Subject: Folding camera quadcopter set, 100,000 a year

Hello,

We supply retail chains with a small camera quadcopter under their own labels, and we need a new one: a folding aircraft together with its hand-held transmitter. Buyers are teenagers and beginners who fly in the living room and, on calm days, the garden. We expect 100,000 sets a year. The chains reopen the price every year, so this must be a cheap product to make from the first day and leave us something to improve later.

The folded aircraft must fit a pocket-sized space of 90 x 70 x 40 mm, propellers included. Ready to fly, it should weigh less than 70 g. We advertise 0.16 hours of flight on one charge, at about 10 W. Our USB charging lead is made for a single 3.7 V lithium cell, and the user must be able to change the battery without tools.

The aircraft should hold its position indoors by itself. The nose camera is set by hand, anywhere from level to straight down. Control must reach 25 m. Knocks against furniture are normal, and a broken propeller must be replaceable at home with a small screwdriver.

The transmitter should pack into 125 x 85 x 55 mm, sticks included. It runs on AAA cells, which must stay behind a cover that needs a tool. It also has to carry the player's phone as a screen: 65 to 75 mm wide, up to 200 g.

Materials, processes and suppliers are yours to choose.

Kind regards

**Design reasoning**

**What the brief fixes**

A flight of 0.16 h at 10 W takes 1.6 Wh. At 3.7 V that is 0.43 Ah, so the cell must hold about 0.45 Ah. A pouch of 20 x 35 x 7.5 mm does, and it sets the width of the body's rear half.

I design for 60 g, or 15 g a rotor. The other loads come from hands and furniture: a fingertip on the camera (I take 5 N), a knock on an open arm, and a 200 g phone hung out from the transmitter.

**Getting four rotors into 90 x 70 x 40 mm**

| Choice | Option | Result |
|---|---|---|
| Arms | All on one level, end to end | Each is about 45 + 6.3 + 4.5 = 56 mm long; two make 112 mm, over 90 |
| | All on one level, side by side | A second 12.6 mm pod on each flank makes 86 mm, over 70 |
| | **Front arms fold back above, rear arms forward below** | 76 x 61 x 39 mm |
| Propeller | Rigid, 76 mm across | Stowed rotors would span 130 mm |
| | **Two hinged blades** | They lie along the arms |
| Motor | Upright, 15 mm long | The lower 8.8 mm pods grow by at least 6.2 mm and lift all above them: 45 mm, over 40 |
| | **Lying in the arm** | Pods stay 8.8 mm high |

Front arms swing out 110° and rear arms 132°. The rotor centres then stand 116 mm apart in front, 100 mm behind and 86 mm lengthwise. Neighbouring discs of 38 mm radius clear each other by at least 10 mm.

**Turning the rotor**

Hover asks about 1.2 mN m at 9,100 rpm (an estimate to be tested). A 6 x 15 mm coreless motor gives 3.7 V / 7,016 rad/s = 0.53 mN m per ampere. Driving the rotor directly would take 2.3 A and turn 2.3² x 0.85 ohm = 4.5 W into heat in each motor. A lying motor needs a right-angle drive anyway, so a pinion of 8 teeth turns a crown gear of 30.

| At the rotor | Needed | Available |
|---|---|---|
| Torque in hover | 1.2 mN m | 1.6 mN m at 1.0 A (0.53 x 3.75 x 0.8) |
| Torque at the current limit | – | About 4 mN m at 2.4 A |
| Motor speed in hover | 34,100 rpm | 55,400 rpm at 0.75 A and 3.7 V (67,000 x 3.06 / 3.7) |

Hover now takes 0.75 A, with 0.75² x 0.85 = 0.5 W of heat, which is to leave through slots in the arm's roof; the motor's temperature must be measured. The 1.5 mm shaft runs in two bronze bushes, one in the arm and one in its cover. A lip round the cover enters the pod and lines them up.

At 12,000 rpm a blade of about 0.24 g pulls on its pivot with 0.00024 x 0.0195 x 1,257² = 7.4 N. The 2.2 mm posts are therefore held at both ends, in the hub and in its cap.

**Arms that click open and stay there**

Each arm turns on a moulded post, trapped between two body pieces, with 0.05 mm over and under its root. A springy finger drops into a notch at each end of travel. In front it is 12 mm long and 1.7 mm thick, and bending it 0.55 mm takes about 2.7 N. On a 45° flank, at the root's radius, that holds 2.7 x 4.5 = 12 mN m even without friction, against a rotor reaction of 4 mN m at most. The open notch lies 2.5° past the stop, so the finger, still bent by 0.2 mm, presses the arm against it with 0.2 / 0.55 x 12 = 4 mN m. That beats hover's 1.2 mN m but only equals the peak; if tests show the arm leaving its stop, the notch must lie further past it.

Lift loads an arm little: 0.25 N x 45.7 mm = 11 N mm. Knocks decide, so the front root is solid apart from a groove for the motor leads and the holes for hinge, screw and peg.

**Battery and electronics**

The pack slides in from the tail on two rails. A rib admits it one way up only, and a thumb latch frees it. Four motors at 2.4 A and the video module at 0.3 A make 9.9 A, so the connector is rated for 10 A.

The four-layer flight board carries the control radio, inertial sensor, barometer and motor switches. Video has its own bought Wi-Fi module, so the control link doesn't depend on it. A downward camera, read through that module, is meant to hold position. Firmware stops the motors when a rotor is blocked.

Front motor leads pass round the hinge in the root's groove. Rear leads run beside the battery rails and rise through a window in the deck.

**A camera set with one finger**

The housing turns on two stubs between cheeks. An O-ring on each stub is squeezed by 20 % and supplies the friction. Stops on the belly pan end the travel at level and straight down.

**A phone on a flat transmitter**

The holder lies in a trough across the face and swings up 180° on two sprung cams. Its jaws take 56 to 84 mm. With a 75 mm phone the weight acts 44 mm from the hinge: 1.96 N x 44 = 86 N mm, carried by a lip that rests on the hinge block 2.8 mm from the pivot, with 86 / 2.8 = 31 N. Two springs hold a 71.5 mm phone with about 8.6 N.

**Materials and processes**

| Pieces | Material | Process |
|---|---|---|
| Body, arms and covers, hubs and caps, camera housing and cheeks, battery case and lid, transmitter shells and battery door, stick domes and caps, keys, holder | ABS | Injection moulding |
| Blades | PP | Injection moulding |
| Pinions | PA6 | Injection moulding |
| Crown gears, holder cams | Acetal | Injection moulding |
| Stick rings | ABS | Moulded, chrome plated |
| Jaw pads | EPDM rubber | Moulded |
| Rotor shafts | Stainless steel 304 | Cut from wire, stepped, knurled |
| Springs | Spring steel | Coiled |
| Window; barometer pad | PC film; foam | Die-cut |
| Boards | FR4 | Etched, assembled |

At 100,000 sets a year moulds pay for themselves, and they allow posts, fingers and latches to be part of the walls. In return the shapes need draft, walls near 1 mm (1.5 mm on the transmitter) and rounded inside corners. Hubs, caps, cheeks, face keys and shoulder keys are each one shape for every position. Arms and covers are handed and need eight shapes, a point to reopen in the price talks.

Motors, bushes, cameras, video module, cell, connectors, battery contacts, headlights, O-rings, stick units, switches and 37 thread-forming screws are bought.

**Assembly and service**

Arms, camera, battery and transmitter are built separately. The aircraft grows from the belly up: camera, rear arms, frame, front arms, flight board, top shell. The shell's screws enter from below, the front pair with the rear arms swung open. Front rotors and battery come last. One screw and a cap release both blades of a rotor.

**Check against the brief**

| Target | Verdict |
|---|---|
| Folded 90 x 70 x 40 mm | Met without guards: 76 x 61 x 39 mm over blades, latch and front feet, with the blades laid along the arms; they swing freely, and nothing holds them there: a clip must be added |
| Under 70 g | To be weighed: about 60 g by estimate, without guards |
| 0.16 h at about 10 W | To be tested: 2.6 A x 3.7 V = 9.6 W, using 0.42 of 0.45 Ah, without guards; a shortfall calls for a larger cell |
| Single 3.7 V cell, changed without tools | Met: one cell, thumb latch. The buyer must still say which plug the charging lead has, as the pack's socket must fit it |
| Holds position; control to 25 m | To be tested |
| Camera level to straight down | Range met: 90°. Landing with it tilted: to be tested, with 3 - 2 = 1 mm left under the camera |
| Survives knocks | To be tested; a front arm should yield near 8 N at its pod. The force of a knock has to be worked out, and the root thickened if it is higher |
| Blade replaced at home | Met: one screw |
| Transmitter 125 x 85 x 55 mm | Met: 109 x 73 x 49 mm |
| AAA cells behind a tool-operated cover | Met: two screws |
| Phone 65 to 75 mm, 200 g | Width met: 56 to 84 mm. Weight to be tested: it rests on a stop |
| Cheap to make | Not costed: pieces, moulds and assembly must be, before release |

Weak spots still open:
- Lift falls to an estimated 80 g as the cell runs down to 3.5 V, only a third above the weight. Blades and gearing must be worked out again with the guards' weight.
- The jaw hooks begin 8.2 mm from the holder's back, so a phone in a thick case won't seat squarely. I must ask the buyer whether cased phones count; if so, the hooks must move out.
- The board draws about 0.8 mA asleep and would empty the pack in some three weeks. The board needs a switch that cuts it off; until then the pack comes out for storage.

**Bare blades and a low camera**

- The blades are unguarded, and beginners fly indoors: this need is not met yet. Each pod has two screw holes for a guard, but in a wall only 1 mm thick; whether they hold it in a knock must be tested. Every set must include guards for all four rotors; how they pack with the folded aircraft, and what they cost in weight, lift and flight time, has to be worked out.
- Tilted down, the camera reaches up to 2 mm below the rear pods, and no hand can level it in flight. With front feet that end level with those pods, it would touch the ground first. The front feet therefore reach 3 mm lower, which makes the folded height 36 + 3 = 39 mm. Of the 1 mm then left under the camera, play in the hinges can take 0.1 / 9 x 46 = 0.5 mm. Whether the rest is enough when the arms give on landing must be tested; if not, the camera must sit higher.

The model that follows doesn't have the guards, and they hold up its release.

design.py (build123d, millimetres) builds the pieces and their assembly, and ends with product, the parts list, where each made piece names the folder of its shop programs. Its other words: bodies: what moves as one, the first standing still; joins: how the copies of a body hold; joints: a tree, each at 0 in the pose drawn; stops: copies that meet at the end of a range; couples: gears, screws, belts and cables; followers: pushed along until they touch; springs: their two ends; cables: drawn only; order: each copy with the way it comes from, and how far; show: about six seconds of the product at work; limbs: a latch, tab or flap that bends as part of its piece; yearly: how many are made in a year; spec: the ratings, loads, sizes and flows of such a product; drives: what moves each axis; balances: it walks, flies, swims or balances. Part 1 of 3:

FILE: design.py
"""Folding mini camera quadcopter, arms and blades stowed, beside its transmitter."""

import functools
import math

from build123d import *


# The nose points to -y, the aircraft's left side to +x. Outline points are (x, y) or (x, y, corner radius).
WALL, RIB, DRAFT, LEAST_DRAFT, SHUT_OFF = 1.0, 1.2, 1.0, 0.6, 3.0
COVE, CASE_COVE, RIB_COVE = 0.6, 0.8, 0.4  # inside corners of the mouldings: half the wall, and less at a rib's root
GRIP, FINE_GRIP, PLAY, CLOSE_PLAY, GLUE_GAP = 0.04, 0.02, 0.2, 0.12, 0.06  # press fits from 3 mm and below; running fits; glued seats
SCREW, SCREW_LENGTH, LONG_SCREW, PILOT, CLEAR, HEAD_ROOM, BOSS = 1.4, 4, 5, 1.1, 1.6, 3.0, 3.1  # thread-forming screws 1.4 x 4 and 1.4 x 5

# Arms: origin on the rotor's axis under the pod; the arm runs along +y, its outer side is +x
POD_X, POD_R, POD_TOP, POD_LEDGE, SEAM = 19.1, 6.3, 8.8, 6.3, 2.7
ARM_HALF, ARM_FLAT, ARM_SIDE, ARM_TOP, ARM_BOTTOM, ARM_WALL = 4.2, 1.8, 6.4, 8.8, 0.4, 1.1
FRONT_POD_Y, FRONT_Z, FRONT_LENGTH, FRONT_CRANK, FRONT_OPEN = 31.6, 18.5, 45.6, 3.1, 110
REAR_POD_Y, REAR_LENGTH, REAR_SLANT, REAR_OPEN = -22.8, 45.2, 2, 132
ROOT_R, ROOT_BOTTOM, ROOT_RELIEF = 4.5, 1.5, 8.6
FRONT_ROOT_TOP, REAR_ROOT_TOP = 5.1, 7.15
FRONT_STEP, REAR_STEP = (5.8, 9.8), (5.4, 5.4)  # from the hinge to the thick part: outer side, inner side
LUGS, LUG_D, COVER_LUG_D, LUG_BOTTOM, LUG_TOP = [(0, -7.5), (5.0, 7.2)], 3.0, 3.4, 1.5, 7.1
REGISTER_R, REGISTER_HEIGHT = 5.8, 0.6  # a lip round the pod's cover enters the arm, and lines the two bushes up
ROOT_SCREW, LEAD_WAY = (1.6, 32.5), (2.6, 3.65, 1.4)  # a front arm's solid root is screwed to its cover; the leads' groove
ROOT_PEG_AT, ROOT_PEG, ROOT_SLOT = (2.2, 43.6), (1.9, 1.3), (1.96, 2.26)  # a peg of the cover, in a slot along the arm, clocks it about the pod's lip
VENTS, VENT_FIRST, VENT_PITCH, VENT_WIDTH = 4, 10.0, 3.4, 1.1
GUARD_HOLES, GUARD_POCKET = [(-2.3, -4.0), (2.3, -4.0)], -2.7
LEG_HALF, LEG_FRONT, LEG_TOP_BACK, LEG_FOOT_BACK = 2.7, 2.5, -4.6, 0.0
LEG_DROP = 3.0  # the front feet reach this far below the rear pods; the tilted camera reaches 2.1 below them

# Hinges: a post from above meets a boss from below, a springy finger clicks into the arm's root, and a stop takes the open arm
POST, HINGE_BOSS, HINGE_LIFT, HINGE_SEAT, HINGE_RIB = 3.2, 4.8, 0.05, 1.6, 4.2  # the lift is the gap over and under the root
HINGE_FLOOR = ROOT_BOTTOM - HINGE_LIFT
FRONT_FINGER, REAR_FINGER = (-12.0, 1.7, 0.95), (10.0, 1.5, 0)  # from the bump to the fast end; thickness; depth under the floor
FINGER_GAP, BUMP_R, BUMP_DEPTH, NOTCH_FLANK, DETENT_PRELOAD = 0.3, 0.9, 0.55, 45, 2.5  # the open notch lies past the stop by the preload's angle
STOP_BACKING = [(15.5, -25.5), (21, -25.5), (21, -15.0), (17.0, -15.0)]  # the top shell's wall is thicker from a front hinge to its stop
FRONT_LEAD_EXIT, REAR_LEAD_EXIT, STOP_FACE, STOP_BOTTOM, STOP_TOP = 120, 110, (2.2, 5.1), 5.0, 10.0

# Rotor drive: a 6 x 15 coreless motor lies under the vents and turns a crown gear, 30 : 8
MOTOR_D, MOTOR_LENGTH, MOTOR_Y, MOTOR_Z, MOTOR_SHAFT, MOTOR_SHAFT_OUT = 6.0, 15.0, 7.4, 4.6, 0.8, 4.0
SADDLES, COVER_TAB_Y = (11.7, 18.5), 25.2
MODULE, PINION_TEETH, CROWN_TEETH, PINION_SHIFT, BACKLASH = 0.3, 8, 30, 0.3, 0.05
PINION_TIP, PINION_ROOT, PINION_Y, PINION_LENGTH = 1.55, 0.85, 6.1, 2.6
CROWN_INNER, CROWN_OUTER, CROWN_ROOT, CROWN_WAIST, CROWN_TIP, CROWN_HUB = 4.35, 5.05, 2.87, 3.4, 3.58, 3.2
CROWN_TOOTH = ((0.6, 0.33, 0.2), (0.94, 0.32, 0.1))  # width at root, waist and tip: inner end, outer end
SHAFT_D, SHAFT_SEAT, SHAFT_LEAD, SHAFT_BOTTOM, SHAFT_TOP = 1.5, 1.3, 0.2, 0.7, 11.9
BUSH_D, BUSH_LENGTH, BUSH_Z, BUSH_PROUD = 3.0, 1.5, (0.5, 6.3), 0.25
END_FLOAT = (0.03, 0.09)  # under and over the gear. Pushed down by its teeth it meshes 0.5 deep, contact ratio 1.2; lifted by thrust 0.62 deep, with 0.04 of backlash left

# Rotors
HUB_LENGTH, HUB_WIDTH, HUB_PLATE, HUB_NECK, HUB_NECK_Z, HUB_Z, HUB_TOP = 16.6, 6.8, 1.2, 3.5, 9.3, 12.3, 17.5
PILLAR_TOP, PIVOT_R, PIVOT_D, PIVOT_SOCKET, EYE_R, EYE_PLAY = 15.4, 5.0, 2.2, 0.5, 2.4, 0.1
ROTOR_RADIUS = 38.0
BLADE_ROWS = [  # from the pivot; leading edge across, high; trailing edge across, high; camber; thickness
    (1.5, 1.5, 1.45, -1.5, 1.2, 0.02, 1.7),
    (4.5, 3.1, 1.85, -3.0, 0.35, 0.2, 1.15),
    (7.5, 3.6, 2.05, -4.9, -1.2, 0.55, 1.1),
    (10.5, 3.7, 2.1, -6.7, -2.4, 0.75, 1.05),
    (ROTOR_RADIUS - PIVOT_R, 3.0, 1.9, -3.3, 0.3, 0.4, 0.95),
]  # the pitch falls from 23 degrees at the widest to 14 at the tip
AEROFOIL = [(0, 0.3), (0.04, 0.74), (0.14, 0.96), (0.35, 1.0), (0.65, 0.95), (0.88, 0.78), (1, 0.3)]  # share of the chord, and of the thickness there; fuller aft than a wing, so that the mould fills
TIP_RAKE, TIP_FENCE, BLADE_SWING = 0.9, (0.8, 0.9), {"outer": 105, "inner": 117}
STOWED = {"front left": (14.4, -3.5), "front right": (8, 2.6), "rear left": (-0.5, 9.5), "rear right": (-0.5, 9.5)}  # outer and inner blade lean together

# Body
HALF, NOSE, TAIL, SPLIT_Z, BOX_HALF, BOX_FRONT = 12.7, -36.6, 34.0, 7.2, 8.4, -20.5
DECK_TOP = FRONT_Z + HINGE_FLOOR
DECK_BOTTOM, PAN_BOTTOM = DECK_TOP - 1.1, HINGE_FLOOR - WALL
LEDGE_FRONT, LEDGE_BOTTOM, CHIN_Z, NOSE_WALL = -27.0, 17.9, 16.7, 1.4
ROOF_ROWS = [  # y, half width, crease; heights of the middle, the crease's foot and top, the shoulder and the side
    (-38, 15.0, 7.0, 24.7, 24.6, 25.4, 24.9, 22.8),
    (-30, 16.6, 8.0, 26.5, 26.2, 26.7, 25.7, 23.0),
    (-20, 18.3, 9.0, 28.5, 28.1, 28.3, 26.9, 23.7),
    (-8, 19.0, 9.8, 30.0, 29.6, 29.6, 28.2, 24.8),
    (8, 16.6, 8.6, 30.6, 30.2, 30.1, 28.6, 25.0),
    (22, 14.4, 7.8, 30.2, 29.8, 29.7, 28.6, 25.2),
    (36, 13.4, 7.4, 28.7, 28.4, 28.3, 27.4, 24.6),
]
NOSE_PLAN, NOSE_LEAN = [(7.8, NOSE), (17.5, -32.0)], 6
SHOULDER = [(19.0, -8.4), (HALF, -5.2)]
CHIN = [(7.4, 18.6), (10.2, CHIN_Z), (14.2, CHIN_Z), (16.4, LEDGE_BOTTOM)]
EYE = [(8.3, 21.4), (10.0, 24.5, 0.8), (15.0, 24.2, 1.2), (15.0, 19.2, 1.2), (13.6, 17.8, 0.8), (10.6, 17.8, 0.8)]
GRILLE, RECESS = [(7.0, 19.7, 0.6), (7.0, 23.6, 0.6)], 0.4
LED_X, LED_Y, LED_Z, LED_D = 12.3, -30.2, 21.9, 3.0
BUTTON_Y, BUTTON_R, BUTTON_NECK, BUTTON_ROOT, BUTTON_SLOT, BUTTON_GAP = 8.5, 3.3, 3.8, 14.5, 0.5, 0.1
BUTTON_RING, BUTTON_RING_FLOOR = (1.3, 1.9), 30.4
EAR, EAR_BOTTOM, EAR_TOP, EAR_ZONE = [(HALF - 0.5, 18.3), (21.9, 18.3, 2.6), (21.9, 26.7, 2.6), (HALF - 0.5, 26.7)], 8.4, 13.9, 14.0
WAIST = [(BOX_HALF, BOX_FRONT, 1.5), (BOX_HALF, -11.3), (12.5, -7.6), (HALF, -2.0)]
TAIL_SCREW, PAN_SCREW_Y, PAN_SCREW_Z = (7.3, 30.0), -16.0, 11.0
LEAD_WINDOW, RAIL_X, RAIL_FRONT, PAN_LIP_Y = (-6.6, 6.6, -14.0, -10.3), 9.6, -5.0, -13.0

# Camera
CAMERA_Y, CAMERA_Z, CAMERA_WIDTH, CAMERA_HEIGHT, CAMERA_CORNER = -29.2, 6.4, 14.4, 11.4, 3.5
CAMERA_FRONT, CAMERA_BACK, CAMERA_TILT, STUB_D, STUB_END = 7.2, 4.8, 90, 3.1, 10.2
WINDOW, WINDOW_THICK, LENS_D, LENS_LENGTH, SENSOR = (9.8, 7.4, 2.2), 0.5, 5.6, 2.6, (8.0, 8.0, 2.6)
CHEEK_X, CHEEK_R, CHEEK_WIDTH, CHEEK_NOSE_R, CHEEK_NOSE = 7.4, 4.5, 4.0, 2.1, 5.4
CHEEK_SCREW, CHEEK_TAB, CHEEK_BOSS, CHEEK_WEB, CHEEK_WELL, FENCE_Y = (9.7, -23.3), 5.2, 4.6, 1.6, 2.9, -20.9
HORN_ROOT, GUSSET = 5.6, 2.9  # the horn under each cheek grows out of the pan's corner
CAMERA_RING, RING_SQUEEZE, RING_GROOVE = (3.0, 1.0), 0.2, 1.3  # O-rings on the stubs keep the tilt
TILT_TAB, TILT_TAB_X, TILT_TAB_REACH = (2.6, 1.4), 3.8, 8.2  # the level stop
BELLY_CAMERA_Y, BELLY_CAMERA, BELLY_LENS = -8.2, (6.0, 6.0, 2.6), 4.0

# Battery, boards and their parts
CELL, CELL_Y = (20.0, 35.0, 7.5), 18.4  # pouch cell 752035
PACK_HALF, PACK_FRONT, PACK_BACK, PACK_BOTTOM, PACK_TOP, PACK_WALL = 11.3, -6.4, 37.5, 8.3, 18.65, 1.1
LATCH_HALF, LATCH_ROOT, LATCH_END, LATCH_DROP, LATCH_THICK, LATCH_LIFT, BARB = 5.5, 19.0, 39.5, 1.2, 1.7, 5.0, 0.85
PACK_LEAD, PACK_KEY_X, PACK_KEY = 0.6, 7.9, (1.0, 0.9)  # the nose's chamfer; a rib that lets the pack in one way up only
CONNECTOR, CONNECTOR_Z, CONNECTOR_PITCH, CONNECTOR_PIN = (6.0, 3.2, 3.4), 14.0, 2.0, 1.0
FLANGE_HALF, FLANGE, CONNECTOR_KEY = 4.2, (1.2, 2.2), 0.9  # each half's flange, measured from its mating face; its cut corner
BOARD_HALF, BOARD_FRONT, BOARD_BACK, BOARD_Z, BOARD_THICK = 10.2, -19.2, 23.2, 22.2, 0.8
BOARD_SCREWS, BAROMETER_AT, BATTERY_PADS = [(-7.8, 10.2), (7.6, -5.0)], (-7.3, -2.8), [(-1.8, -10.9), (1.8, -10.9)]
ANTENNA_PAD, PAD, PAD_THICK, PAD_SQUEEZE, BAROMETER = (8.3, -1.0), (4, 4, 0.6), 3, 0.8, (2.5, 2.0, 0.95)
SOCKET, SOCKET_PITCH, SOCKET_IN = (4.0, 4.25, 2.9), 6.6, 3.4  # JST SH, side entry
MOTOR_SOCKET = (4.2, 4.5, 1.55)  # Molex Pico-EZmate, plugged from above
TACT, TACT_PLUNGER, TACT_TRAVEL = (3.2, 4.2, 2.5), 2.0, 0.25  # tact switch PTS810
VIDEO, VIDEO_Y, VIDEO_Z = (16.0, 28.0, 0.8), 11.0, 2.6

# Transmitter: x to the right, y up, z out of its face
TX_AT, TX_TURN, TX_WALL, TX_SEAM, TX_BACK = (-94.0, 5.8, 0), 69.5, 1.5, -15.0, -31.5
TX_CROWN = 68.8
TX_PLAN = [(40.5, 0, 8), (54.3, 6.2, 6), (54.3, 64.6, 6), (40.5, 70.6), (24.0, 72.0), (21.5, TX_CROWN)]
TX_FRONT_BEVEL, TX_BACK_BEVEL, TX_BEVEL_DEPTH = (0.4, 1.5, 4.2, 2.4, 0.5, 0.4, 0.4), (0.8, 2.5, 4.0, 2.5, 0.8, 0.8, 0.8), 4.0
STICK_X, STICK_Y, STICK_Z, STICK_TILT, STEM_D = 34.3, 42.3, -8.5, 25, 3.0
MOUND_R, RING_OUTER, RING_INNER, RING_SEAT, RING_Z, RING_HEIGHT = 16.8, 13.3, 11.3, 12.4, 3.3, 1.5
DOME_R, DOME_WRAP, DOME_SKIRT, NECK_D, CAP_R, DISH_R, CAP_TOP, CAP_RIBS, CAP_DOTS = 15.8, 68, 0.8, 5.2, 8.7, 5.3, 25.7, 24, 16
KEY_X, KEY_Y, KEY_STEP, KEY_SIZE, KEY_CORNER, KEY_PROUD, KEY_PLAY, KEY_FLOAT = 29.2, 16.2, (7.3, 5.7), 6.0, 1.2, 1.7, 0.15, 0.3
SHOULDER_KEY, SHOULDER_FLANGE, SHOULDER_PROUD, SHOULDER_X = [(26.0, 6.2, 1), (39.0, 6.2, 3), (45.2, 3.0, 1.2)], 65.0, 1.5, 34.0
SHOULDER_TABS, SOUNDER_AT, SOUND_HOLE = (23.9, 46.4), (-17.0, 50.0), 2.0
SHOULDER_STOP, SHOULDER_STOP_ENDS = (7.6, 4.6, 1.3), (-12.6, -17.3)  # a rib in each half stops the key: half length, depth, wall; where it ends in front and back
SHOULDER_OVERTRAVEL = 0.5  # the key's stop lies this far past the end of the switch's stroke
HOLDER_HALF, HOLDER_DEPTH, HOLDER_GAP, JAW_Y, BLOCK_HALF, BLOCK_Y = 14.7, 13.5, 0.25, 6.3, 12.6, 63.05
HOLDER_FACE, HOLDER_BODY, HOLDER_BACK, HOLDER_PIN_Y, HOLDER_PIN_Z, HOLDER_OPEN = 1.2, 4.4, 5.5, 65.8, -3.0, 180
JAW_FACES, JAW_DEPTH, JAW_POCKETS, JAW_TRAVEL = (2.0, 60.4), 14.8, [(-1, 6.0), (55.5, 62.1)], 28  # takes phones 56 to 84 wide
JAW_PAD, JAW_HOOK = (24.0, 9.3, 1.0), (2.2, 8.2, 8.7)  # width, height, thickness; the hook's reach, and where its slope begins and ends
NECK_HALF, TONGUE_HALF, TONGUE_END, JAW_STOP = 7.5, 10.0, 59.6, 8.5
HOLDER_BACK_END = JAW_FACES[1] - 0.7  # room for the gate's stub, behind the jaw's pad
SPRING_X, SPRING_D, SPRING_WIRE, SPRING_SEAT, SPRING_LENGTH = 2.6, 3.0, 0.35, 9.5, 48.2  # two springs press a 71.5 wide phone with 8.6 N
CAM, CAM_FACE, CAM_STUB = (3.44, 3.74, 5.3), 12.7, (2.2, 1.6)  # two sprung cams carry the holder, and hold it shut and open with about 135 N mm
CAM_RIDGE, CAM_RAMP, CAM_LIFT, CAM_SPRING_D, CAM_SPRING_WIRE = 0.5, 38, 0.45, 3.2, 0.6
EAR_BACKING, EAR_BACKING_TOP, EAR_BACKING_GAP = (63.6, 68.0), -1.2, 0.08  # a land on each wall of the trough takes the cam spring's thrust off the holder's ear
TX_SCREW, TX_SCREW_LENGTH, TX_PILOT, TX_CLEAR, TX_HEAD_ROOM, TX_BOSS = 2.0, 6, 1.6, 2.4, 4.3, 4.4  # thread-forming screw 2 x 6
CASE_SCREWS, TX_BOARD_SCREWS, BLOCK_SCREW = [(47.3, 12.0), (47.3, 59.8)], [(39.0, 8.0), (21.0, 58.5)], (6.5, 65.1)
TX_BOARD, TX_BOARD_Z, TX_BOARD_THICK, POWER_SWITCH_Y = (43.0, 4.5, 62.5), -16.0, 1.2, 30.0
BAY_HALF, BAY_Y, BAY_FLOOR, BAY_WALL, CELL_PITCH, AAA = 25.6, 21.0, -19.4, 1.3, 10.9, (10.3, 44.3)  # three cells IEC LR03 (AAA)
CONTACT_GAP, DIVIDER = 1.4, (1.1, 1.6)  # between neighbouring contacts; the rib that keeps them apart: thickness, reach from the bay's end
SUPPLY_SOCKET, SOLDER_TAB, TX_ANTENNA_PAD = (30.5, 27.5), (2.0, 1.25), (18.6, 43.4)
HEADER, HEADER_PITCH, HEADER_MOUTH, HEADER_PLUG = (7.4, 11.5, 6.1), 2.5, 9.2, (5.7, 2.8, 4.1)  # JST XH, side entry, soldered through the board; from its pins to its mouth; what stands out of its plug
POT_OFFSET, POT_PITCH, STICK_LEGS, SWITCH_PINS, SWITCH_LEGS = 8.5, 2.5, (12.6, 10.0), (2.25, -2.4), (3.5, 0.1)  # sticks and shoulder switches are soldered through the board
PIN_HOLE, SWITCH_LEG_HOLE, STICK_LEG_HOLE, LEG_LENGTH = 1.0, 1.3, 1.5, 2.8
DOOR_HALF, DOOR_HEIGHT, DOOR_THICK, DOOR_SCREW_X, DOOR_WELL, DOOR_BOSS = 35.2, 36.6, 1.3, 30.7, 1.8, 6.8

SIDES = (1, -1)
ALONG_X = Plane.YZ  # outline in (y, z)
ALONG_Y = Plane.XZ  # outline in (x, z); its heights run toward -y


def polar(radius, angle, about=(0, 0)):
    return about[0] + radius * math.cos(math.radians(angle)), about[1] + radius * math.sin(math.radians(angle))


def flipped(points, side=-1):
    return [(side * p[0], *p[1:]) for p in points]


def both(half):
    """A whole outline from its right half."""
    return [*half, *flipped(half)[::-1]]


def oblong(x0, x1, y0, y1, *radius):
    return [(x0, y0, *radius), (x1, y0, *radius), (x1, y1, *radius), (x0, y1, *radius)]


def centred(width, height, *radius, at=(0, 0)):
    return oblong(at[0] - width / 2, at[0] + width / 2, at[1] - height / 2, at[1] + height / 2, *radius)


def inset(points, by):
    """An anticlockwise outline drawn in by one distance, or by one for the edge before each point."""
    by = by if isinstance(by, (list, tuple)) else [by] * len(points)
    lines, out = [], []
    for a, b, d in zip([points[-1], *points], points, by):
        length = math.dist(a[:2], b[:2])
        nx, ny = (a[1] - b[1]) / length, (b[0] - a[0]) / length
        lines.append((nx, ny, nx * a[0] + ny * a[1] + d, d))
    for p, (a, b, c, d), (e, f, g, h) in zip(points, lines, [*lines[1:], lines[0]]):
        turn = a * f - b * e
        out.append(((c * f - b * g) / turn, (a * g - c * e) / turn, *(max(r - math.copysign(1, turn) * min(d, h), 0.3) for r in p[2:])))
    return out


def outline(points, plane=Plane.XY):
    area = sum(a[0] * b[1] - a[1] * b[0] for a, b in zip(points, [*points[1:], points[0]]))
    with BuildSketch(plane) as sketch:
        Polygon(*[p[:2] for p in (points if area > 0 else points[::-1])], align=None)
        for x, y, radius in (p for p in points if len(p) > 2):
            fillet(sketch.vertices().sort_by_distance((x, y, 0))[0], radius)
    return sketch.sketch


def prism(points, start, end, taper=DRAFT, plane=Plane.XY, edge=0):
    """An extrusion that narrows by its draft from start to end; edge chamfers the end."""
    base = Plane(plane.offset(start).origin, x_dir=plane.x_dir, z_dir=plane.z_dir * math.copysign(1, end - start))
    with BuildPart() as part:
        extrude(outline(points, plane.offset(start)), abs(end - start), dir=base.z_dir)
        if taper:
            draft(part.faces().sort_by(Axis(base.origin, base.z_dir))[1:-1], base, taper)
        if edge:
            chamfer(part.faces().sort_by(Axis(base.origin, base.z_dir))[-1].edges(), edge)
    return part.part


def turned(profile, at=(0, 0), plane=Plane.XY):
    """A profile of (radius, height) revolved about an upright axis."""
    with BuildPart() as part:
        revolve(outline(profile, Plane.XZ), Axis.Z)
    return part.part.moved(plane.location * Location((*at, 0)))


def peg(d, start, end, at=(0, 0), taper=DRAFT, plane=Plane.XY, lead=0):
    """A round boss or core pin, d across at its start; lead chamfers the end, or if negative widens the start."""
    way, tip = math.copysign(1, end - start), d / 2 - abs(end - start) * math.tan(math.radians(taper))
    foot = [(d / 2 - lead, start), (d / 2, start - way * lead)] if lead < 0 else [(d / 2, start)]
    top = [(tip, end - way * lead), (tip - lead, end)] if lead > 0 else [(tip, end)]
    return turned([(0, start), *foot, *top, (0, end)], at, plane)


def bore(d, start, end, at=(0, 0), plane=Plane.XY, lead=0):
    return peg(d, start, end, at, 0, plane, -lead)


def pilot(start, end, at=(0, 0), d=PILOT):
    """The drafted hole in which a screw forms its thread."""
    return peg(d + 0.04, start, end, at, LEAST_DRAFT)


def cut(*tools):
    for tool in tools:
        add(tool, mode=Mode.SUBTRACT)


def within(shape, room, *less):
    """What lies of a boss or rib inside a room."""
    with BuildPart() as part:
        add(shape)
        add(room, mode=Mode.INTERSECT)
        cut(*less)
    return part.part


def edges_at(shape, z):
    """The edges that lie level at that height."""
    return ShapeList(e for e in shape.edges() if all(abs((e @ t).Z - z) < 0.005 for t in (0, 0.4, 1)))


def coved(room, z, radius=COVE):
    """A hollow whose edges are rounded where it ends at that height."""
    return room.fillet(radius, edges_at(room, z))


def rooted(rib, z, radius=COVE):
    """A rib or boss with a fillet round its root, on a skin that sinks into the wall at that height."""
    box = rib.bounding_box()
    skin = prism(centred(box.size.X + 3 * radius, box.size.Y + 3 * radius, at=tuple(box.center())), z, z - math.copysign(0.2, box.center().Z - z), 0)
    with BuildPart() as part:
        add(rib)
        add(skin)
        face = part.faces().filter_by(Plane.XY).filter_by_position(Axis.Z, z - 0.01, z + 0.01)[0]
        fillet([e for wire in face.inner_wires() for e in wire.edges()], radius)
    return part.part


def handed(part, hand):
    with BuildPart() as piece:
        add(part)
        if hand < 0:
            mirror(about=Plane.YZ, mode=Mode.REPLACE)
    return piece.part


FRONT_HINGE = (POD_X - FRONT_CRANK, FRONT_POD_Y - FRONT_LENGTH)
REAR_HINGE = polar(REAR_LENGTH, 90 + REAR_SLANT, (POD_X, REAR_POD_Y))
REAR_STOP = [polar(ARM_HALF - 0.03, REAR_SLANT + REAR_OPEN, polar(reach, REAR_SLANT + REAR_OPEN - 90, REAR_HINGE)) for reach in STOP_FACE]
SLOT_TOP = FRONT_Z + FRONT_ROOT_TOP + HINGE_LIFT
BOARD_TOP = BOARD_Z + BOARD_THICK
PAD_Z = BOARD_TOP + BAROMETER[2] - PAD_SQUEEZE
CROWN_BACK = BUSH_Z[0] + BUSH_LENGTH + END_FLOAT[0]
EYE_Z, EYE_HEIGHT = HUB_Z + HUB_PLATE + EYE_PLAY, HUB_TOP - HUB_Z - 2 * HUB_PLATE - 2 * EYE_PLAY


# ---------------------------------------------------------------- body


def roof_section(y, half, crease, middle, foot, brow, shoulder, side, wall):
    bottom = CHIN_Z - 2 - wall
    right = [(crease, foot - wall), (crease + 1.4, brow - wall), (0.88 * half - 0.5 * wall, shoulder - 0.9 * wall), (half - wall, side - 0.1 * wall)]
    with BuildSketch(Plane.XZ.offset(-y)) as sketch:
        with BuildLine():
            ThreePointArc(flipped(right)[0], (0, middle - wall), right[0])
            for s in SIDES:
                a, b, c, d = flipped(right, s)
                Line(a, b)
                Spline(b, c, d, tangents=[(s, -0.1), (0.06 * s, -1)])
                Line(d, (d[0] + s * (d[1] - bottom) * math.tan(math.radians(DRAFT)), bottom))
            Line(*[(s * (right[3][0] + (right[3][1] - bottom) * math.tan(math.radians(DRAFT))), bottom) for s in SIDES])
        make_face()
    return sketch.sketch


def nose_block(depth, *corner):
    """All that lies behind the swept-back nose, depth inside its face."""
    return prism(inset(both([(*NOSE_PLAN[0], *corner), NOSE_PLAN[1], (26, -20), (26, 45)]), depth), CHIN_Z - 1.5, 33, NOSE_LEAN)


def canopy_plan(wall, *corner):
    """The shoulders, flanks and tail from above, wall inside their faces."""
    (x0, y0), (x1, y1) = SHOULDER
    return prism(inset(both([(24, -42), (24, y0 + (24 - x0) * (y1 - y0) / (x1 - x0)), (x1, y1, *corner), (HALF, TAIL, 2.5)]), wall - 0.08), CHIN_Z - 1, 33)


@functools.cache
def canopy(wall=0.0):
    """The top shell's skin, or the room that lies wall inside it."""
    with BuildPart() as part:
        loft([roof_section(*row, wall) for row in ROOF_ROWS])
        add(nose_block(wall * NOSE_WALL / WALL - 0.4), mode=Mode.INTERSECT)
        add(canopy_plan(wall), mode=Mode.INTERSECT)
    return part.part


def canopy_room():
    """The room in the top shell, rounded where the roof meets nose, shoulders, flanks and tail"""
    rim = lambda edges: [e for e in edges if min((e @ t).Z for t in (0, 1)) > BOARD_Z]
    with BuildPart() as part:
        loft([roof_section(*row, WALL) for row in ROOF_ROWS])
        fillet([e for e in part.edges() if e.length > TAIL - NOSE and abs(e.center().X) < HALF], 2)
        add(canopy_plan(WALL, 0.1), mode=Mode.INTERSECT)
        fillet([e for e in rim(part.edges()) if min((e @ t).Y for t in (0, 1)) > SHOULDER[0][1] - 2], WALL / 2)
        add(nose_block(NOSE_WALL - 0.4, 5), mode=Mode.INTERSECT)
        fillet([e for e in rim(part.edges()) if max((e @ t).Y for t in (0, 1)) < LEDGE_FRONT], WALL / 2)
    return part.part


def under_canopy():
    """What is taken from under the top shell: down to the deck, the chin, and a slot for each front arm, whose front end is its open stop."""
    stop = polar(FRONT_CRANK + ARM_HALF, -FRONT_OPEN, FRONT_HINGE)
    slot = [polar(-1.2, 90 - FRONT_OPEN, stop), polar(40, 90 - FRONT_OPEN, stop), (polar(40, 90 - FRONT_OPEN, stop)[0], -3.6), (11, -3.6)]
    return [
        prism([(LEDGE_FRONT - 0.3, 0), (60, 0), (60, DECK_TOP), (LEDGE_FRONT, DECK_TOP)], -60, 60, 0, ALONG_X),
        prism(both([(60, 0), (60, LEDGE_BOTTOM), *CHIN[::-1]]), 60, -LEDGE_FRONT - 1, 0, ALONG_Y),
        *[prism(flipped(inset(slot, -0.18), s), DECK_TOP - 0.5, SLOT_TOP, SHUT_OFF) for s in SIDES],
    ]


def nose_features():
    """Eye and grille recesses, and the headlights' holes."""
    front, behind = -NOSE + 3, nose_block(RECESS - 0.4)
    pockets = [prism(p, front, front - 9, 0, ALONG_Y) for p in (EYE, flipped(EYE), both(GRILLE))]
    return [p - behind for p in pockets] + [bore(LED_D + 0.08, front, -LED_Y + 0.6, (s * LED_X, LED_Z), ALONG_Y) for s in SIDES]


def button_slot():
    with BuildPart() as part:
        with BuildSketch(Plane.XY.offset(28.5)):
            for grow, mode in ((BUTTON_SLOT, Mode.ADD), (0, Mode.SUBTRACT)):
                with Locations((0, BUTTON_Y)):
                    Circle(BUTTON_R + grow, mode=mode)
                    Rectangle(BUTTON_NECK + 2 * grow, BUTTON_ROOT - BUTTON_Y, align=(Align.CENTER, Align.MIN), mode=mode)
        extrude(amount=3)
    return part.part


def button_ring():
    """The shallow open ring and bar that a finger feels on the button."""
    with BuildPart() as part:
        with BuildSketch(Plane.XY.offset(BUTTON_RING_FLOOR)):
            with Locations((0, BUTTON_Y)):
                Circle(BUTTON_RING[1])
                Circle(BUTTON_RING[0], mode=Mode.SUBTRACT)
                Rectangle(1.7, 3, align=(Align.CENTER, Align.MAX), mode=Mode.SUBTRACT)
                Rectangle(0.6, 2.2, align=(Align.CENTER, Align.MAX))
        extrude(amount=1)
    return part.part


def make_top_shell():
    with BuildPart() as part:
        add(canopy())
        cut(canopy_room(), *under_canopy(), *nose_features(), button_slot(), button_ring())
        clip = canopy(WALL / 2)
        for s in SIDES:
            hinge, screw = flipped([FRONT_HINGE, TAIL_SCREW], s)
            foot = FRONT_Z + SEAM - 0.1
            add(peg(POST, SLOT_TOP + 0.5, foot, hinge, 0, lead=0.25))
            add(within(peg(POST + 1.4, 31, SLOT_TOP, hinge), clip))
            for plan in (centred(WALL, 2 * HINGE_RIB, at=hinge), centred(HINGE_RIB, WALL, at=(hinge[0] - s * HINGE_RIB / 2, hinge[1]))):  # they keep the arm from rocking
                add(within(prism(inset(plan, -0.07), 31, SLOT_TOP, LEAST_DRAFT), clip))
            add(within(prism(flipped(STOP_BACKING, s), 31, DECK_TOP, LEAST_DRAFT), clip, *under_canopy()))
            add(within(peg(BOSS + 0.4, 31, foot, screw), clip))
            cut(*[pilot(foot, foot + SCREW_LENGTH, at) for at in (hinge, screw)])
        add(within(peg(2.2, 31, BOARD_TOP + TACT[2] + BUTTON_GAP, (0, BUTTON_Y)), clip))  # presses the power switch
        add(within(peg(PAD[0] - 0.2, 31, PAD_Z + PAD_THICK, BAROMETER_AT), clip))  # carries the barometer's foam pad
        cut(peg(1.6, PAD_Z + PAD_THICK, 28.6, BAROMETER_AT))
    return part.part


def hinge_seat(at, level):
    """A boss that an arm turns on, with the screw's head sunk from below."""
    add(peg(HINGE_BOSS, level + HINGE_FLOOR - 0.5, level + SEAM - 0.1, at, 0, lead=0.2))
    cut(peg(HEAD_ROOM + 0.1, level - 1, level + HINGE_SEAT, at), bore(CLEAR, level, level + SEAM, at))


def finger_box(hinge, finger):
    """A detent finger's plan, inboard of the arm's root: its two sides, its tip and its fast end."""
    length, thick, _ = finger
    x = hinge[0] - ROOT_R - FINGER_GAP
    return x - thick, x, hinge[1] - math.copysign(1.2, length), hinge[1] + length


def detent(hinge, level, finger, side):
    x0, x1, tip, root = finger_box(hinge, finger)
    way, floor, top = math.copysign(1, finger[0]), level + HINGE_FLOOR - WALL, level + SEAM - 0.25
    bottom = floor - finger[2]
    cut(prism(flipped(oblong(x0 - 1, x1 + 1.4, tip - way, root), side), floor - 0.11, top + 0.01, 0))
    add(prism(flipped(oblong(x0, x1, tip, root + way * RIB), side), bottom, top, 0))
    add(peg(2 * BUMP_R, bottom, top, (side * (x1 + FINGER_GAP + BUMP_DEPTH - BUMP_R), hinge[1]), 0))


DECK = [(7.0, -34.6), (14.6, -31.0), (15.6, LEDGE_FRONT + 0.1), (17.3, LEDGE_FRONT + 0.1), (18.3, -21.0), (19.0, -13.0), *SHOULDER, (HALF, EAR_ZONE)]
BAY = inset(both([(*WAIST[0][:2], 2.1), *WAIST[1:], (HALF, TAIL + 20)]), WALL + 0.22)
BAY_MOUTH = oblong(-HALF + 0.7, HALF - 0.7, TAIL - 1.6, TAIL + 20)  # flares to lead the battery in
FRAME_STEP = [(EAR_ZONE - 0.5, SPLIT_Z), (TAIL + 20, SPLIT_Z), (TAIL + 20, DECK_TOP), (EAR_ZONE - 0.5 - (DECK_TOP - SPLIT_Z) * math.tan(math.radians(SHUT_OFF)), DECK_TOP)]


def connector_section(play=0.0, bottom=-CONNECTOR[2] / 2, lean=0):
    """Across either half of the battery connector, about its axis; or the notch by which it goes in from below."""
    half, top = CONNECTOR[0] / 2 + play, CONNECTOR[2] / 2
    foot = half + (top - bottom) * math.tan(math.radians(lean))
    return [(-foot, bottom), (foot, bottom), (half, top - CONNECTOR_KEY), (half - CONNECTOR_KEY, top), (-half, top)]


def connector_notch(bottom, y0, y1):
    return prism([(x, z + CONNECTOR_Z) for x, z in connector_section(0.04, bottom - CONNECTOR_Z, SHUT_OFF + 0.3)], -y0, -y1, 0, ALONG_Y)


def plug_pocket():
    """A bulkhead that stops the pack, and behind it a slot that takes the plug's flange both ways"""
    face, foot = PACK_FRONT - 0.1, CONNECTOR_Z - CONNECTOR[2] / 2 - 0.5
    back, front = face - FLANGE[0] + 0.02, face - FLANGE[1] - 1.3
    plan = both([(FLANGE_HALF + 1.3, front), (FLANGE_HALF + 1.3, back, COVE), (HALF - 0.9, back), (HALF - 0.9, face + 0.05)])
    add(within(rooted(prism(plan, DECK_BOTTOM, foot, LEAST_DRAFT), DECK_BOTTOM, RIB_COVE), prism(inset(BAY, -WALL / 2), SPLIT_Z, DECK_TOP, 0)))
    cut(prism(oblong(-FLANGE_HALF - 0.15, FLANGE_HALF + 0.15, face - FLANGE[1] - 0.09, face - FLANGE[0] + 0.1), foot, DECK_BOTTOM, LEAST_DRAFT))
    cut(connector_notch(foot, face + 1, face - FLANGE[1] - 1.5))


def make_frame():
    """Deck for the flight board and front arms, the battery bay's walls, and the ears of the rear hinges."""
    with BuildPart() as part:
        add(prism(both(DECK), DECK_BOTTOM, DECK_TOP, 0))
        add(prism(both([*WAIST, (HALF, EAR_ZONE)]), DECK_BOTTOM, SPLIT_Z, LEAST_DRAFT))
        add(within(prism(both([(HALF + 0.13, EAR_ZONE - 2), (HALF + 0.13, TAIL, 1.0)]), SPLIT_Z, DECK_TOP, LEAST_DRAFT), prism(FRAME_STEP, -30, 30, 0, ALONG_X)))
        for s in SIDES:
            add(prism(flipped([*DECK[3:7], *[(x - WALL, y) for x, y in DECK[6:2:-1]]], s), DECK_BOTTOM, LEDGE_BOTTOM, 0))
            ear = prism(flipped(EAR, s), EAR_BOTTOM, EAR_TOP)
            add(ear.fillet(1.4, [e for e in ear.edges().group_by(Axis.Z)[-1] if abs(e.center().X) > HALF]))
            cut(prism(flipped([(HALF + 0.2, y, *r) if x < HALF + 1 else (x, y, *r) for x, y, *r in inset(EAR, RIB)], s), EAR_BOTTOM, EAR_TOP - RIB, edge=0.4))
        cut(coved(prism(BAY, SPLIT_Z, DECK_BOTTOM, LEAST_DRAFT), DECK_BOTTOM), prism(BAY_MOUTH, SPLIT_Z, DECK_BOTTOM, SHUT_OFF))
        plug_pocket()
        cut(prism(centred(5, 3, at=(0, BOX_FRONT)), SPLIT_Z, SPLIT_Z + 5))  # for the camera's ribbon
        add(rooted(peg(BOSS + 0.3, DECK_BOTTOM, PAN_SCREW_Z + WALL, (0, PAN_SCREW_Y)), DECK_BOTTOM, RIB_COVE))
        cut(pilot(PAN_SCREW_Z + WALL, PAN_SCREW_Z + WALL + SCREW_LENGTH, (0, PAN_SCREW_Y)))
        for s in SIDES:
            front, rear, screw = flipped([FRONT_HINGE, REAR_HINGE, TAIL_SCREW], s)
            hinge_seat(front, FRONT_Z)
            hinge_seat(screw, FRONT_Z)
            detent(FRONT_HINGE, FRONT_Z, FRONT_FINGER, s)
            add(peg(POST + 0.13, EAR_TOP - WALL / 2, SEAM - 0.1, rear, LEAST_DRAFT, lead=0.25))
            for plan in (centred(RIB, 7.2, at=(rear[0], (EAR[1][1] + EAR[2][1]) / 2)), flipped(oblong(HALF - 0.4, EAR[1][0] - 0.7, rear[1] - RIB / 2, rear[1] + RIB / 2), s)):
                add(prism(plan, EAR_TOP - WALL / 2, SPLIT_Z, LEAST_DRAFT))  # they keep the arm from rocking
            cut(pilot(SEAM - 0.1, SEAM + SCREW_LENGTH, rear))
            near, far = REAR_STOP  # the open rear arm lies against this lug
            lug = [near, (*far, 0.4), (near[0], far[1]), (near[0], far[1] + 1.6)]
            add(prism(flipped([*lug, (HALF + 1.4, far[1] + 1.6), (HALF + 1.4, near[1])], s), SPLIT_Z, STOP_BOTTOM, LEAST_DRAFT))
            add(prism(flipped([*lug, (HALF - 0.5, far[1] + 1.6), (HALF - 0.5, EAR[2][1] - 0.5), (near[0], EAR[2][1] - 0.5)], s), SPLIT_Z, STOP_TOP, LEAST_DRAFT))
            for y in (2.0, 20.0):  # lips that locate the top shell
                add(prism(centred(WALL, 6, at=(s * (HALF - WALL - 0.15 - WALL / 2), y)), DECK_TOP, DECK_TOP + 1.0, 3))
        cut(prism(oblong(*LEAD_WINDOW, 1), DECK_BOTTOM - RIB_COVE, DECK_TOP, 0))
        for at in BOARD_SCREWS:
            add(rooted(peg(BOSS + 0.2, DECK_TOP, BOARD_Z, at), DECK_TOP, RIB_COVE))
            cut(bore(PILOT, DECK_BOTTOM, BOARD_Z, at))
            add(rooted(peg(2.0, DECK_TOP, BOARD_Z, (-at[0], at[1])), DECK_TOP, RIB_COVE))
    return part.part


PAN = both([*WAIST, (HALF, TAIL, 1.0)])
TAB_SEAT, HORN_TOP = CAMERA_Z - CHEEK_WEB / 2, CAMERA_Z - CHEEK_TAB / 2 - 0.05
HORN_END = CHEEK_SCREW[0] + CHEEK_BOSS / 2 - 0.1
HORN = [(HORN_ROOT, FENCE_Y + 0.9), (HORN_ROOT, FENCE_Y - 0.5), (CHEEK_X + 0.2, CHEEK_SCREW[1]), (HORN_END - 0.1, CHEEK_SCREW[1]), (HORN_END - 0.1, FENCE_Y + 0.9)]
STOP_PAD, EAR_WINDOW_Y = oblong(-2.5, TILT_TAB_X + 1.5, BOX_FRONT - 4, BOX_FRONT + 0.8), 16.6
LOWER_EAR = [(HALF - 0.6, 17.6), (21.3, 17.6, 4), (21.3, 25.0, 3), (15.6, 28.0), (15.6, TAIL - 0.3, 1), (HALF - 0.6, TAIL - 0.3)]


def make_belly_pan():
    """Closes the body from below; it holds the video module and belly camera"""
    with BuildPart() as part:
        add(prism(PAN, SPLIT_Z, PAN_BOTTOM))
        cut(prism(inset(PAN, WALL), SPLIT_Z, HINGE_FLOOR))
        add(prism(oblong(-HALF + 1.4, HALF - 1.4, TAIL - WALL, TAIL), SPLIT_Z, PACK_BOTTOM - 0.1, 0))  # the battery's latch catches here
        cut(*[prism(centred(width, 4, at=(x, TAIL)), PACK_BOTTOM, SPLIT_Z) for x, width in ((0, 2 * LATCH_HALF + 1), (PACK_KEY_X, PACK_KEY[0] + 0.7))])  # for its tongue and its key
        add(peg(HINGE_BOSS + 0.5, HINGE_FLOOR, PAN_SCREW_Z + WALL, (0, PAN_SCREW_Y), LEAST_DRAFT))
        cut(peg(HEAD_ROOM + 0.3, PAN_BOTTOM, PAN_SCREW_Z, (0, PAN_SCREW_Y), LEAST_DRAFT), bore(CLEAR, PAN_SCREW_Z, 15, (0, PAN_SCREW_Y)))
        add(prism(centred(BELLY_CAMERA[0] + 2.1, BELLY_CAMERA[1] + 2.1, 1, at=(0, BELLY_CAMERA_Y)), HINGE_FLOOR, HINGE_FLOOR + 1.2))
        cut(prism(centred(BELLY_CAMERA[0] + 0.2, BELLY_CAMERA[1] + 0.2, at=(0, BELLY_CAMERA_Y)), HINGE_FLOOR + 1.2, HINGE_FLOOR))
        cut(bore(BELLY_LENS + 0.3, 0, 2, (0, BELLY_CAMERA_Y)))
        add(prism(oblong(-2.0, 2.0, CAMERA_Y + CAMERA_HEIGHT / 2 - 0.04, BOX_FRONT + 0.5), HINGE_FLOOR, PAN_BOTTOM, 0))  # stops the camera looking down
        add(prism(oblong(TILT_TAB_X - 0.85, TILT_TAB_X + 0.85, BOX_FRONT - 1.45, BOX_FRONT + 0.5), PAN_BOTTOM, CAMERA_Z - TILT_TAB[1] / 2, LEAST_DRAFT))  # stops it looking level
        add(within(prism(oblong(-BOX_HALF, BOX_HALF, BOX_FRONT - 0.15, BOX_FRONT + WALL), PAN_BOTTOM, SPLIT_Z), prism(STOP_PAD, SPLIT_Z, PAN_BOTTOM, SHUT_OFF)))  # carries both stops
        for k in range(5):  # air for the video module and the barometer
            cut(prism(centred(9, 1.2, 0.5, at=(0, VIDEO_Y + 3.4 * (k - 2))), 0, 2, 0))
        for s in SIDES:
            hinge, screw, access = flipped([REAR_HINGE, CHEEK_SCREW, TAIL_SCREW], s)
            x0, x1, _, root = finger_box(REAR_HINGE, REAR_FINGER)
            cut(prism(flipped(oblong(HALF - 2, HALF + 1, EAR_WINDOW_Y, root + 0.35), s), SPLIT_Z, HINGE_FLOOR, SHUT_OFF))
            add(prism(flipped(LOWER_EAR, s), PAN_BOTTOM, HINGE_FLOOR, 0))
            hinge_seat(hinge, 0)
            detent(REAR_HINGE, 0, REAR_FINGER, s)
            rise = prism([(root - 7, HINGE_FLOOR), (TAIL, HINGE_FLOOR), (TAIL, SPLIT_Z - 0.4), (root, SPLIT_Z - 0.4), (root - 7, SEAM - 0.25)], -HALF - 1, HALF + 1, 0, ALONG_X)
            add(within(prism(flipped(oblong(x0, x1, root - 7, root + 0.9), s), HINGE_FLOOR, SPLIT_Z, LEAST_DRAFT), rise))  # the finger grows taller toward its fast end
            cut(bore(HEAD_ROOM + 0.4, PAN_BOTTOM, HINGE_FLOOR, access))  # a driver reaches the top shell's screw
            add(prism(flipped(oblong(HORN_ROOT, HALF + 0.55, FENCE_Y, FENCE_Y + 1.1), s), SPLIT_Z, PAN_BOTTOM, LEAST_DRAFT))  # squares the cheek and stops the stowed pod
            add(prism(flipped(oblong(HORN_ROOT - 0.04, HORN_END - 0.1, FENCE_Y - 0.05, FENCE_Y + 0.8), s), HORN_TOP, SPLIT_Z, LEAST_DRAFT))
            corner = BOX_HALF - 0.7, FENCE_Y + 0.8
            add(prism(flipped([corner, (corner[0] + GUSSET + 0.7, corner[1]), (corner[0], corner[1] + GUSSET + 0.7)], s), SPLIT_Z, PAN_BOTTOM, LEAST_DRAFT))
            add(prism(flipped(HORN, s), HORN_TOP, PAN_BOTTOM))
            add(peg(CHEEK_BOSS - 0.2, HORN_TOP, PAN_BOTTOM, screw))
            add(peg(CHEEK_WELL - 0.06, HORN_TOP, TAB_SEAT, screw, LEAST_DRAFT, lead=0.2))  # enters the cheek
            cut(pilot(TAB_SEAT, TAB_SEAT + CHEEK_WEB - LONG_SCREW - 0.6, screw))
            # The battery slides on these rails all the way from the sill; the rear motor's leads lie between rail and wall
            add(prism(flipped(oblong(RAIL_X - 0.55, RAIL_X + 0.55, RAIL_FRONT, TAIL - 0.5), s), HINGE_FLOOR, PACK_BOTTOM - 0.1, LEAST_DRAFT))
            lip = BOX_HALF - WALL - 0.32  # locates the frame
            add(prism(flipped(oblong(lip - 1.06, BOX_HALF - 0.6, PAN_LIP_Y - 0.55, PAN_LIP_Y + 0.55), s), HINGE_FLOOR, SPLIT_Z, LEAST_DRAFT))
            add(prism(flipped(oblong(lip - 1.0, lip, PAN_LIP_Y - 0.49, PAN_LIP_Y + 0.49), s), SPLIT_Z, SPLIT_Z + 1, LEAST_DRAFT))
            add(prism(centred(WALL, VIDEO[1] - 2, at=(s * (VIDEO[0] / 2 - 1), VIDEO_Y)), HINGE_FLOOR, VIDEO_Z))
    return part.part


# ---------------------------------------------------------------- camera: z along the view, x along the tilt axis

CAMERA_PLAN = centred(CAMERA_WIDTH, CAMERA_HEIGHT, CAMERA_CORNER)
LENS_SEAT = CAMERA_FRONT - WINDOW_THICK - RIB


def make_camera_front():
    with BuildPart() as part:
        add(prism(CAMERA_PLAN, 0, CAMERA_FRONT, edge=1.2))
        cut(prism(inset(CAMERA_PLAN, WALL + 0.05), 0, LENS_SEAT, edge=0.4))
        cut(prism(centred(WINDOW[0] + 0.2, WINDOW[1] + 0.2, WINDOW[2] + 0.1), CAMERA_FRONT, CAMERA_FRONT - WINDOW_THICK))
        cut(peg(6.0, CAMERA_FRONT - WINDOW_THICK, LENS_SEAT, taper=38))
        add(peg(LENS_D + 2.1, LENS_SEAT, LENS_SEAT - 1.2))  # a collar centres the lens, and six ribs square the sensor's holder
        cut(bore(LENS_D + GLUE_GAP, LENS_SEAT - 1.2, LENS_SEAT, lead=0.3))
        near, far = SENSOR[0] / 2 + 0.02, (CAMERA_WIDTH / 2 - 0.6, CAMERA_HEIGHT / 2 - 0.6)
        for s in SIDES:
            for plan in (*(flipped(oblong(near, far[0] - 0.3, t * 2.2 - 0.65, t * 2.2 + 0.65), s) for t in SIDES), oblong(-0.65, 0.65, s * near, s * far[1])):
                add(prism(plan, LENS_SEAT + 0.2, 0.8, LEAST_DRAFT, edge=0.25))
        for s in SIDES:
            add(peg(STUB_D, s * (CAMERA_WIDTH / 2 - WALL), s * STUB_END, taper=0, plane=ALONG_X, lead=0.3))
    return part.part


def make_camera_back():
    with BuildPart() as part:
        add(prism(CAMERA_PLAN, 0, -CAMERA_BACK, edge=2.0))
        cut(prism(inset(CAMERA_PLAN, WALL + 0.05), 0, WALL + 0.05 - CAMERA_BACK, edge=1.45))
        cut(bore(STUB_D + 0.06, -STUB_END, STUB_END, plane=ALONG_X))  # the stubs locate the halves
        add(prism(centred(*TILT_TAB, at=(TILT_TAB_X, 0)), -CAMERA_BACK, -TILT_TAB_REACH, LEAST_DRAFT))
        cut(prism(centred(4.6, 1.4), -CAMERA_BACK, -2, 0))  # for the ribbon
    return part.part


def make_window():
    with BuildPart() as part:
        extrude(outline(centred(*WINDOW)), WINDOW_THICK)
    return part.part


def cheek_well(side, end=CHEEK_TAB):
    """Alike on both faces of the cheek's tail: the screw's head sinks into one, the pan's boss into the other."""
    return turned([(0, 0), (CLEAR / 2, 0), (CLEAR / 2, side * CHEEK_WEB / 2), (CHEEK_WELL / 2, side * CHEEK_WEB / 2), (CHEEK_WELL / 2, side * end), (0, side * end)],
                  (CHEEK_SCREW[1] - CAMERA_Y, CHEEK_SCREW[0] - CHEEK_X), ALONG_Y)


def make_camera_cheek():
    """z points outward along the tilt axis, x to the tail. Its counterbore squeezes the friction ring on to the stub."""
    with BuildPart() as part:
        add(turned([(0, 0), (CHEEK_R, 0), (CHEEK_R - 0.1, CHEEK_WIDTH, 1.9), (CHEEK_NOSE_R, CHEEK_WIDTH), (CHEEK_NOSE_R - 0.1, CHEEK_NOSE, 0.7), (0, CHEEK_NOSE)]))
        tail = prism(oblong(CHEEK_R - 1.6, FENCE_Y - CAMERA_Y - 0.1, -CHEEK_TAB / 2, CHEEK_TAB / 2), 0, CHEEK_BOSS, LEAST_DRAFT)
        add(tail.fillet(1.9, tail.edges().group_by(Axis.Z)[-1].filter_by(Axis.Y, tolerance=0.1)))
        cut(bore(STUB_D + 2 * CAMERA_RING[1] * (1 - RING_SQUEEZE), 0, RING_GROOVE, lead=0.2))
        cut(bore(STUB_D + PLAY, RING_GROOVE, STUB_END - CHEEK_X + PLAY))
        cut(*[cheek_well(s) for s in SIDES])
    return part.part

# ---------------------------------------------------------------- arms


def arm_sizes(front):
    """The hinge, the root's top, and where the thick part ends on the outer and inner side."""
    hinge = (-FRONT_CRANK, FRONT_LENGTH) if front else (0, REAR_LENGTH)
    return hinge, FRONT_ROOT_TOP if front else REAR_ROOT_TOP, [hinge[1] - s for s in (FRONT_STEP if front else REAR_STEP)]


def root_plan(front, start):
    """The root's flat plan from y = start to the round end; a front arm's is cranked."""
    hinge, _, _ = arm_sizes(front)
    if not front:
        return oblong(-ARM_HALF, ARM_HALF, start, hinge[1])
    touch = polar(ROOT_R - 0.02, 54, hinge)
    knee = touch[1] - (ARM_HALF - touch[0]) / math.tan(math.radians(54))
    return [(-ARM_HALF, start), (ARM_HALF, start), (ARM_HALF, knee, 6.5), touch, (-ARM_HALF, hinge[1])]


def arm_section(wall, *corner):
    slope = math.tan(math.radians(DRAFT))
    wall *= ARM_WALL / WALL
    return both([(ARM_HALF - wall, SEAM), (ARM_HALF - wall - slope * (ARM_SIDE - SEAM), ARM_SIDE - 0.42 * wall, *corner), (ARM_FLAT - 0.42 * wall, ARM_TOP - wall, *corner)])


def arm_form(front, wall, cove=0.0):
    """An arm's skin above the seam, or the room inside it, whose corners are rounded by cove."""
    hinge, top, (outer, inner) = arm_sizes(front)
    slant = (inner - outer) / (2 * ARM_HALF)
    root = made_of(prism(inset(root_plan(front, inner - 4), wall * ARM_WALL / WALL), SEAM, top - wall), peg(2 * (ROOT_R - wall), SEAM, top - wall, hinge))
    pod = turned([(0, SEAM), (POD_R - wall, SEAM), (POD_R - wall - 0.1, POD_TOP - 1.5 - 0.4 * wall), (POD_R - 1.6 - 0.4 * wall, POD_TOP - wall), (0, POD_TOP - wall)])
    pod -= prism(oblong(-4.5 - wall, 4.5 + wall, -12, GUARD_POCKET + wall, 2.0 + wall), POD_TOP + 0.1, POD_LEDGE - wall)
    with BuildPart() as part:
        add(prism(arm_section(wall, *[2 * cove] * bool(cove)), 0, -hinge[1], 0, ALONG_Y))
        add(prism([(-6, -1), (6, -1), (6, outer - 2 * slant - 1.1 * wall), (-6, inner + 2 * slant - 1.1 * wall)], SEAM, ARM_TOP + 1), mode=Mode.INTERSECT)
        if cove and not front:
            fillet(part.edges().group_by(Axis.Y)[-1].group_by(Axis.Z)[-1], cove)
            root = coved(root, top - wall, cove)
        if cove:
            pod = pod.fillet(cove, edges_at(pod, POD_LEDGE - wall).sort_by(Axis.Y)[:1])
        add(root)
        add(pod)
    return part.part


def vent_tools(outer=False):
    """The slots through the roof, or their outer ends, which run down to the arm's side."""
    x0, x1, floor = (ARM_HALF - ARM_WALL - 0.1, ARM_HALF + 0.2, ARM_SIDE + 0.05) if outer else (ARM_FLAT - 0.4, ARM_HALF - ARM_WALL - 0.1, SEAM)
    return [prism(flipped(oblong(x0, x1, y - VENT_WIDTH / 2, y + VENT_WIDTH / 2), s), ARM_TOP + 0.1, floor, 0) for s in SIDES for y in (VENT_FIRST + k * VENT_PITCH for k in range(VENTS))]


def register(grow=0.0):
    """The lip round the pod's cover, or its rebate in the arm. It ends short of the arm's mouth."""
    lip = peg(2 * (REGISTER_R + grow), SEAM, SEAM + REGISTER_HEIGHT + 4 * grow, lead=0.15) - peg(2 * (POD_R - WALL) - 20 * grow, SEAM + 1, SEAM, taper=0)
    return lip - prism(oblong(-8, 8, 3.4 + 6 * grow, 8), SEAM + 1, SEAM)


def solid_root():
    """What fills a front arm's flat root, less a groove for the leads that runs round the hinge."""
    hinge, top, (outer, inner) = arm_sizes(True)
    near, far, depth = LEAD_WAY
    with BuildPart() as part:
        add(prism(inset(root_plan(True, inner - 4), WALL / 2), SEAM, top - WALL / 2))
        add(peg(2 * ROOT_R - WALL, SEAM, top - WALL / 2, hinge))
        slant = (inner - outer) / (2 * ARM_HALF)
        cut(prism([(-6, 0), (6, 0), (6, outer - 2 * slant - 1.1 * WALL), (-6, inner + 2 * slant - 1.1 * WALL)], SEAM, ARM_TOP + 1))
        cut(prism(oblong(hinge[0] + near, hinge[0] + far, inner - 4, hinge[1]), SEAM, SEAM + depth, 0))
        cut(within(turned(oblong(near, far, SEAM, SEAM + depth), hinge), prism([hinge, *(polar(12, a, hinge) for a in (0, 60, FRONT_LEAD_EXIT))], SEAM, SEAM + depth, 0)))
    return part.part


def lead_notch(front):
    hinge, _, _ = arm_sizes(front)
    return prism(oblong(LEAD_WAY[0], ROOT_R + 0.6, -1.1, 1.1), SEAM, SEAM + LEAD_WAY[2], 3).moved(Location((*hinge, 0), (0, 0, FRONT_LEAD_EXIT if front else REAR_LEAD_EXIT)))


def motor_bed(d, y0, y1):
    """The motor's way into a rib of the arm."""
    return prism(both([(d / 2 + 0.04, SEAM - 0.1), (d / 2, MOTOR_Z)]), -y0, -y1, 0, ALONG_Y) + bore(d, -y0, -y1, (0, MOTOR_Z), ALONG_Y)


@functools.cache
def arm(front):
    hinge, top, _ = arm_sizes(front)
    with BuildPart() as part:
        add(arm_form(front, 0))
        for at in LUGS:
            add(turned([(0, SEAM), (LUG_D / 2, SEAM), (LUG_D / 2 - 0.07, LUG_TOP, 0.5), (0, LUG_TOP)], at))
        cut(arm_form(front, WALL, WALL / 2), *vent_tools(), *vent_tools(True), register(0.02))
        if front:
            add(solid_root())
            add(within(peg(BOSS + 0.2, ARM_TOP, SEAM, ROOT_SCREW), prism(arm_section(WALL / 2), 2 - ROOT_SCREW[1], -2 - ROOT_SCREW[1], 0, ALONG_Y)))
            cut(pilot(SEAM, SEAM + 3.35, ROOT_SCREW), prism(centred(*ROOT_SLOT, 0.7, at=ROOT_PEG_AT), SEAM, SEAM + ROOT_PEG[1] + 0.1, 0))
        cut(lead_notch(front))
        add(peg(BUSH_D + 2 * WALL + 0.2, POD_TOP - 0.5, BUSH_Z[1] + BUSH_PROUD))
        cut(bore(BUSH_D - GRIP, BUSH_Z[1] + BUSH_PROUD, BUSH_Z[1] + BUSH_LENGTH, lead=0.2), bore(SHAFT_D + 0.8, BUSH_Z[1], POD_TOP))
        beds = [(y, MOTOR_D + GLUE_GAP) for y in SADDLES] + [(MOTOR_Y - RIB / 2 - 0.05, 3.2), (MOTOR_Y + MOTOR_LENGTH + RIB / 2 + 0.05, 3.2)]
        for y, d in beds:  # saddles and end stops of the motor
            add(within(prism(centred(9, RIB, at=(0, y)), ARM_TOP, SEAM + 0.9, LEAST_DRAFT), prism(arm_section(WALL / 2), -y + 1, -y - 1, 0, ALONG_Y), motor_bed(d, y - 1, y + 1)))
        cut(*[pilot(SEAM, SEAM + 3.35, at) for at in LUGS], *[bore(PILOT, POD_LEDGE - 1.5, POD_LEDGE + 0.1, at) for at in GUARD_HOLES])
        cut(bore(POST + CLOSE_PLAY, top, SEAM, hinge, lead=0.2))
    return part.part


def detent_notch():
    """A vee that the bump fills, on the root's +x side. Its flanks let the bump ride out."""
    radius, slope = BUMP_R + 0.03, math.tan(math.radians(NOTCH_FLANK))
    apex = ROOT_R - BUMP_DEPTH + BUMP_R - radius / math.cos(math.radians(NOTCH_FLANK))
    return prism([(apex, 0, radius), (apex + 2 * slope, -2), (apex + 2 * slope, 2)], 0, SEAM, 0)


def leg():
    """Two tapered fins, and a web between them that stops short of the toes."""
    toe = -FRONT_Z - LEG_DROP
    with BuildPart() as part:
        add(prism([(LEG_FRONT, 0.1), (LEG_TOP_BACK, 0.1), (LEG_FOOT_BACK, toe, 0.6), (LEG_FRONT - 0.35, toe, 0.6)], -LEG_HALF, LEG_HALF, 0, ALONG_X))
        add(prism(centred(2 * LEG_HALF, 14), 0.1, toe - 0.1, LEAST_DRAFT), mode=Mode.INTERSECT)
        cut(prism(centred(2 * LEG_HALF - 2.2, 16), toe - 0.1, 0.2, LEAST_DRAFT))
        add(prism(oblong(0.8 - LEG_HALF, LEG_HALF - 0.8, LEG_FRONT - 1.65, LEG_FRONT - 0.35), 0.1, toe + 1.5, LEAST_DRAFT))
    return part.part
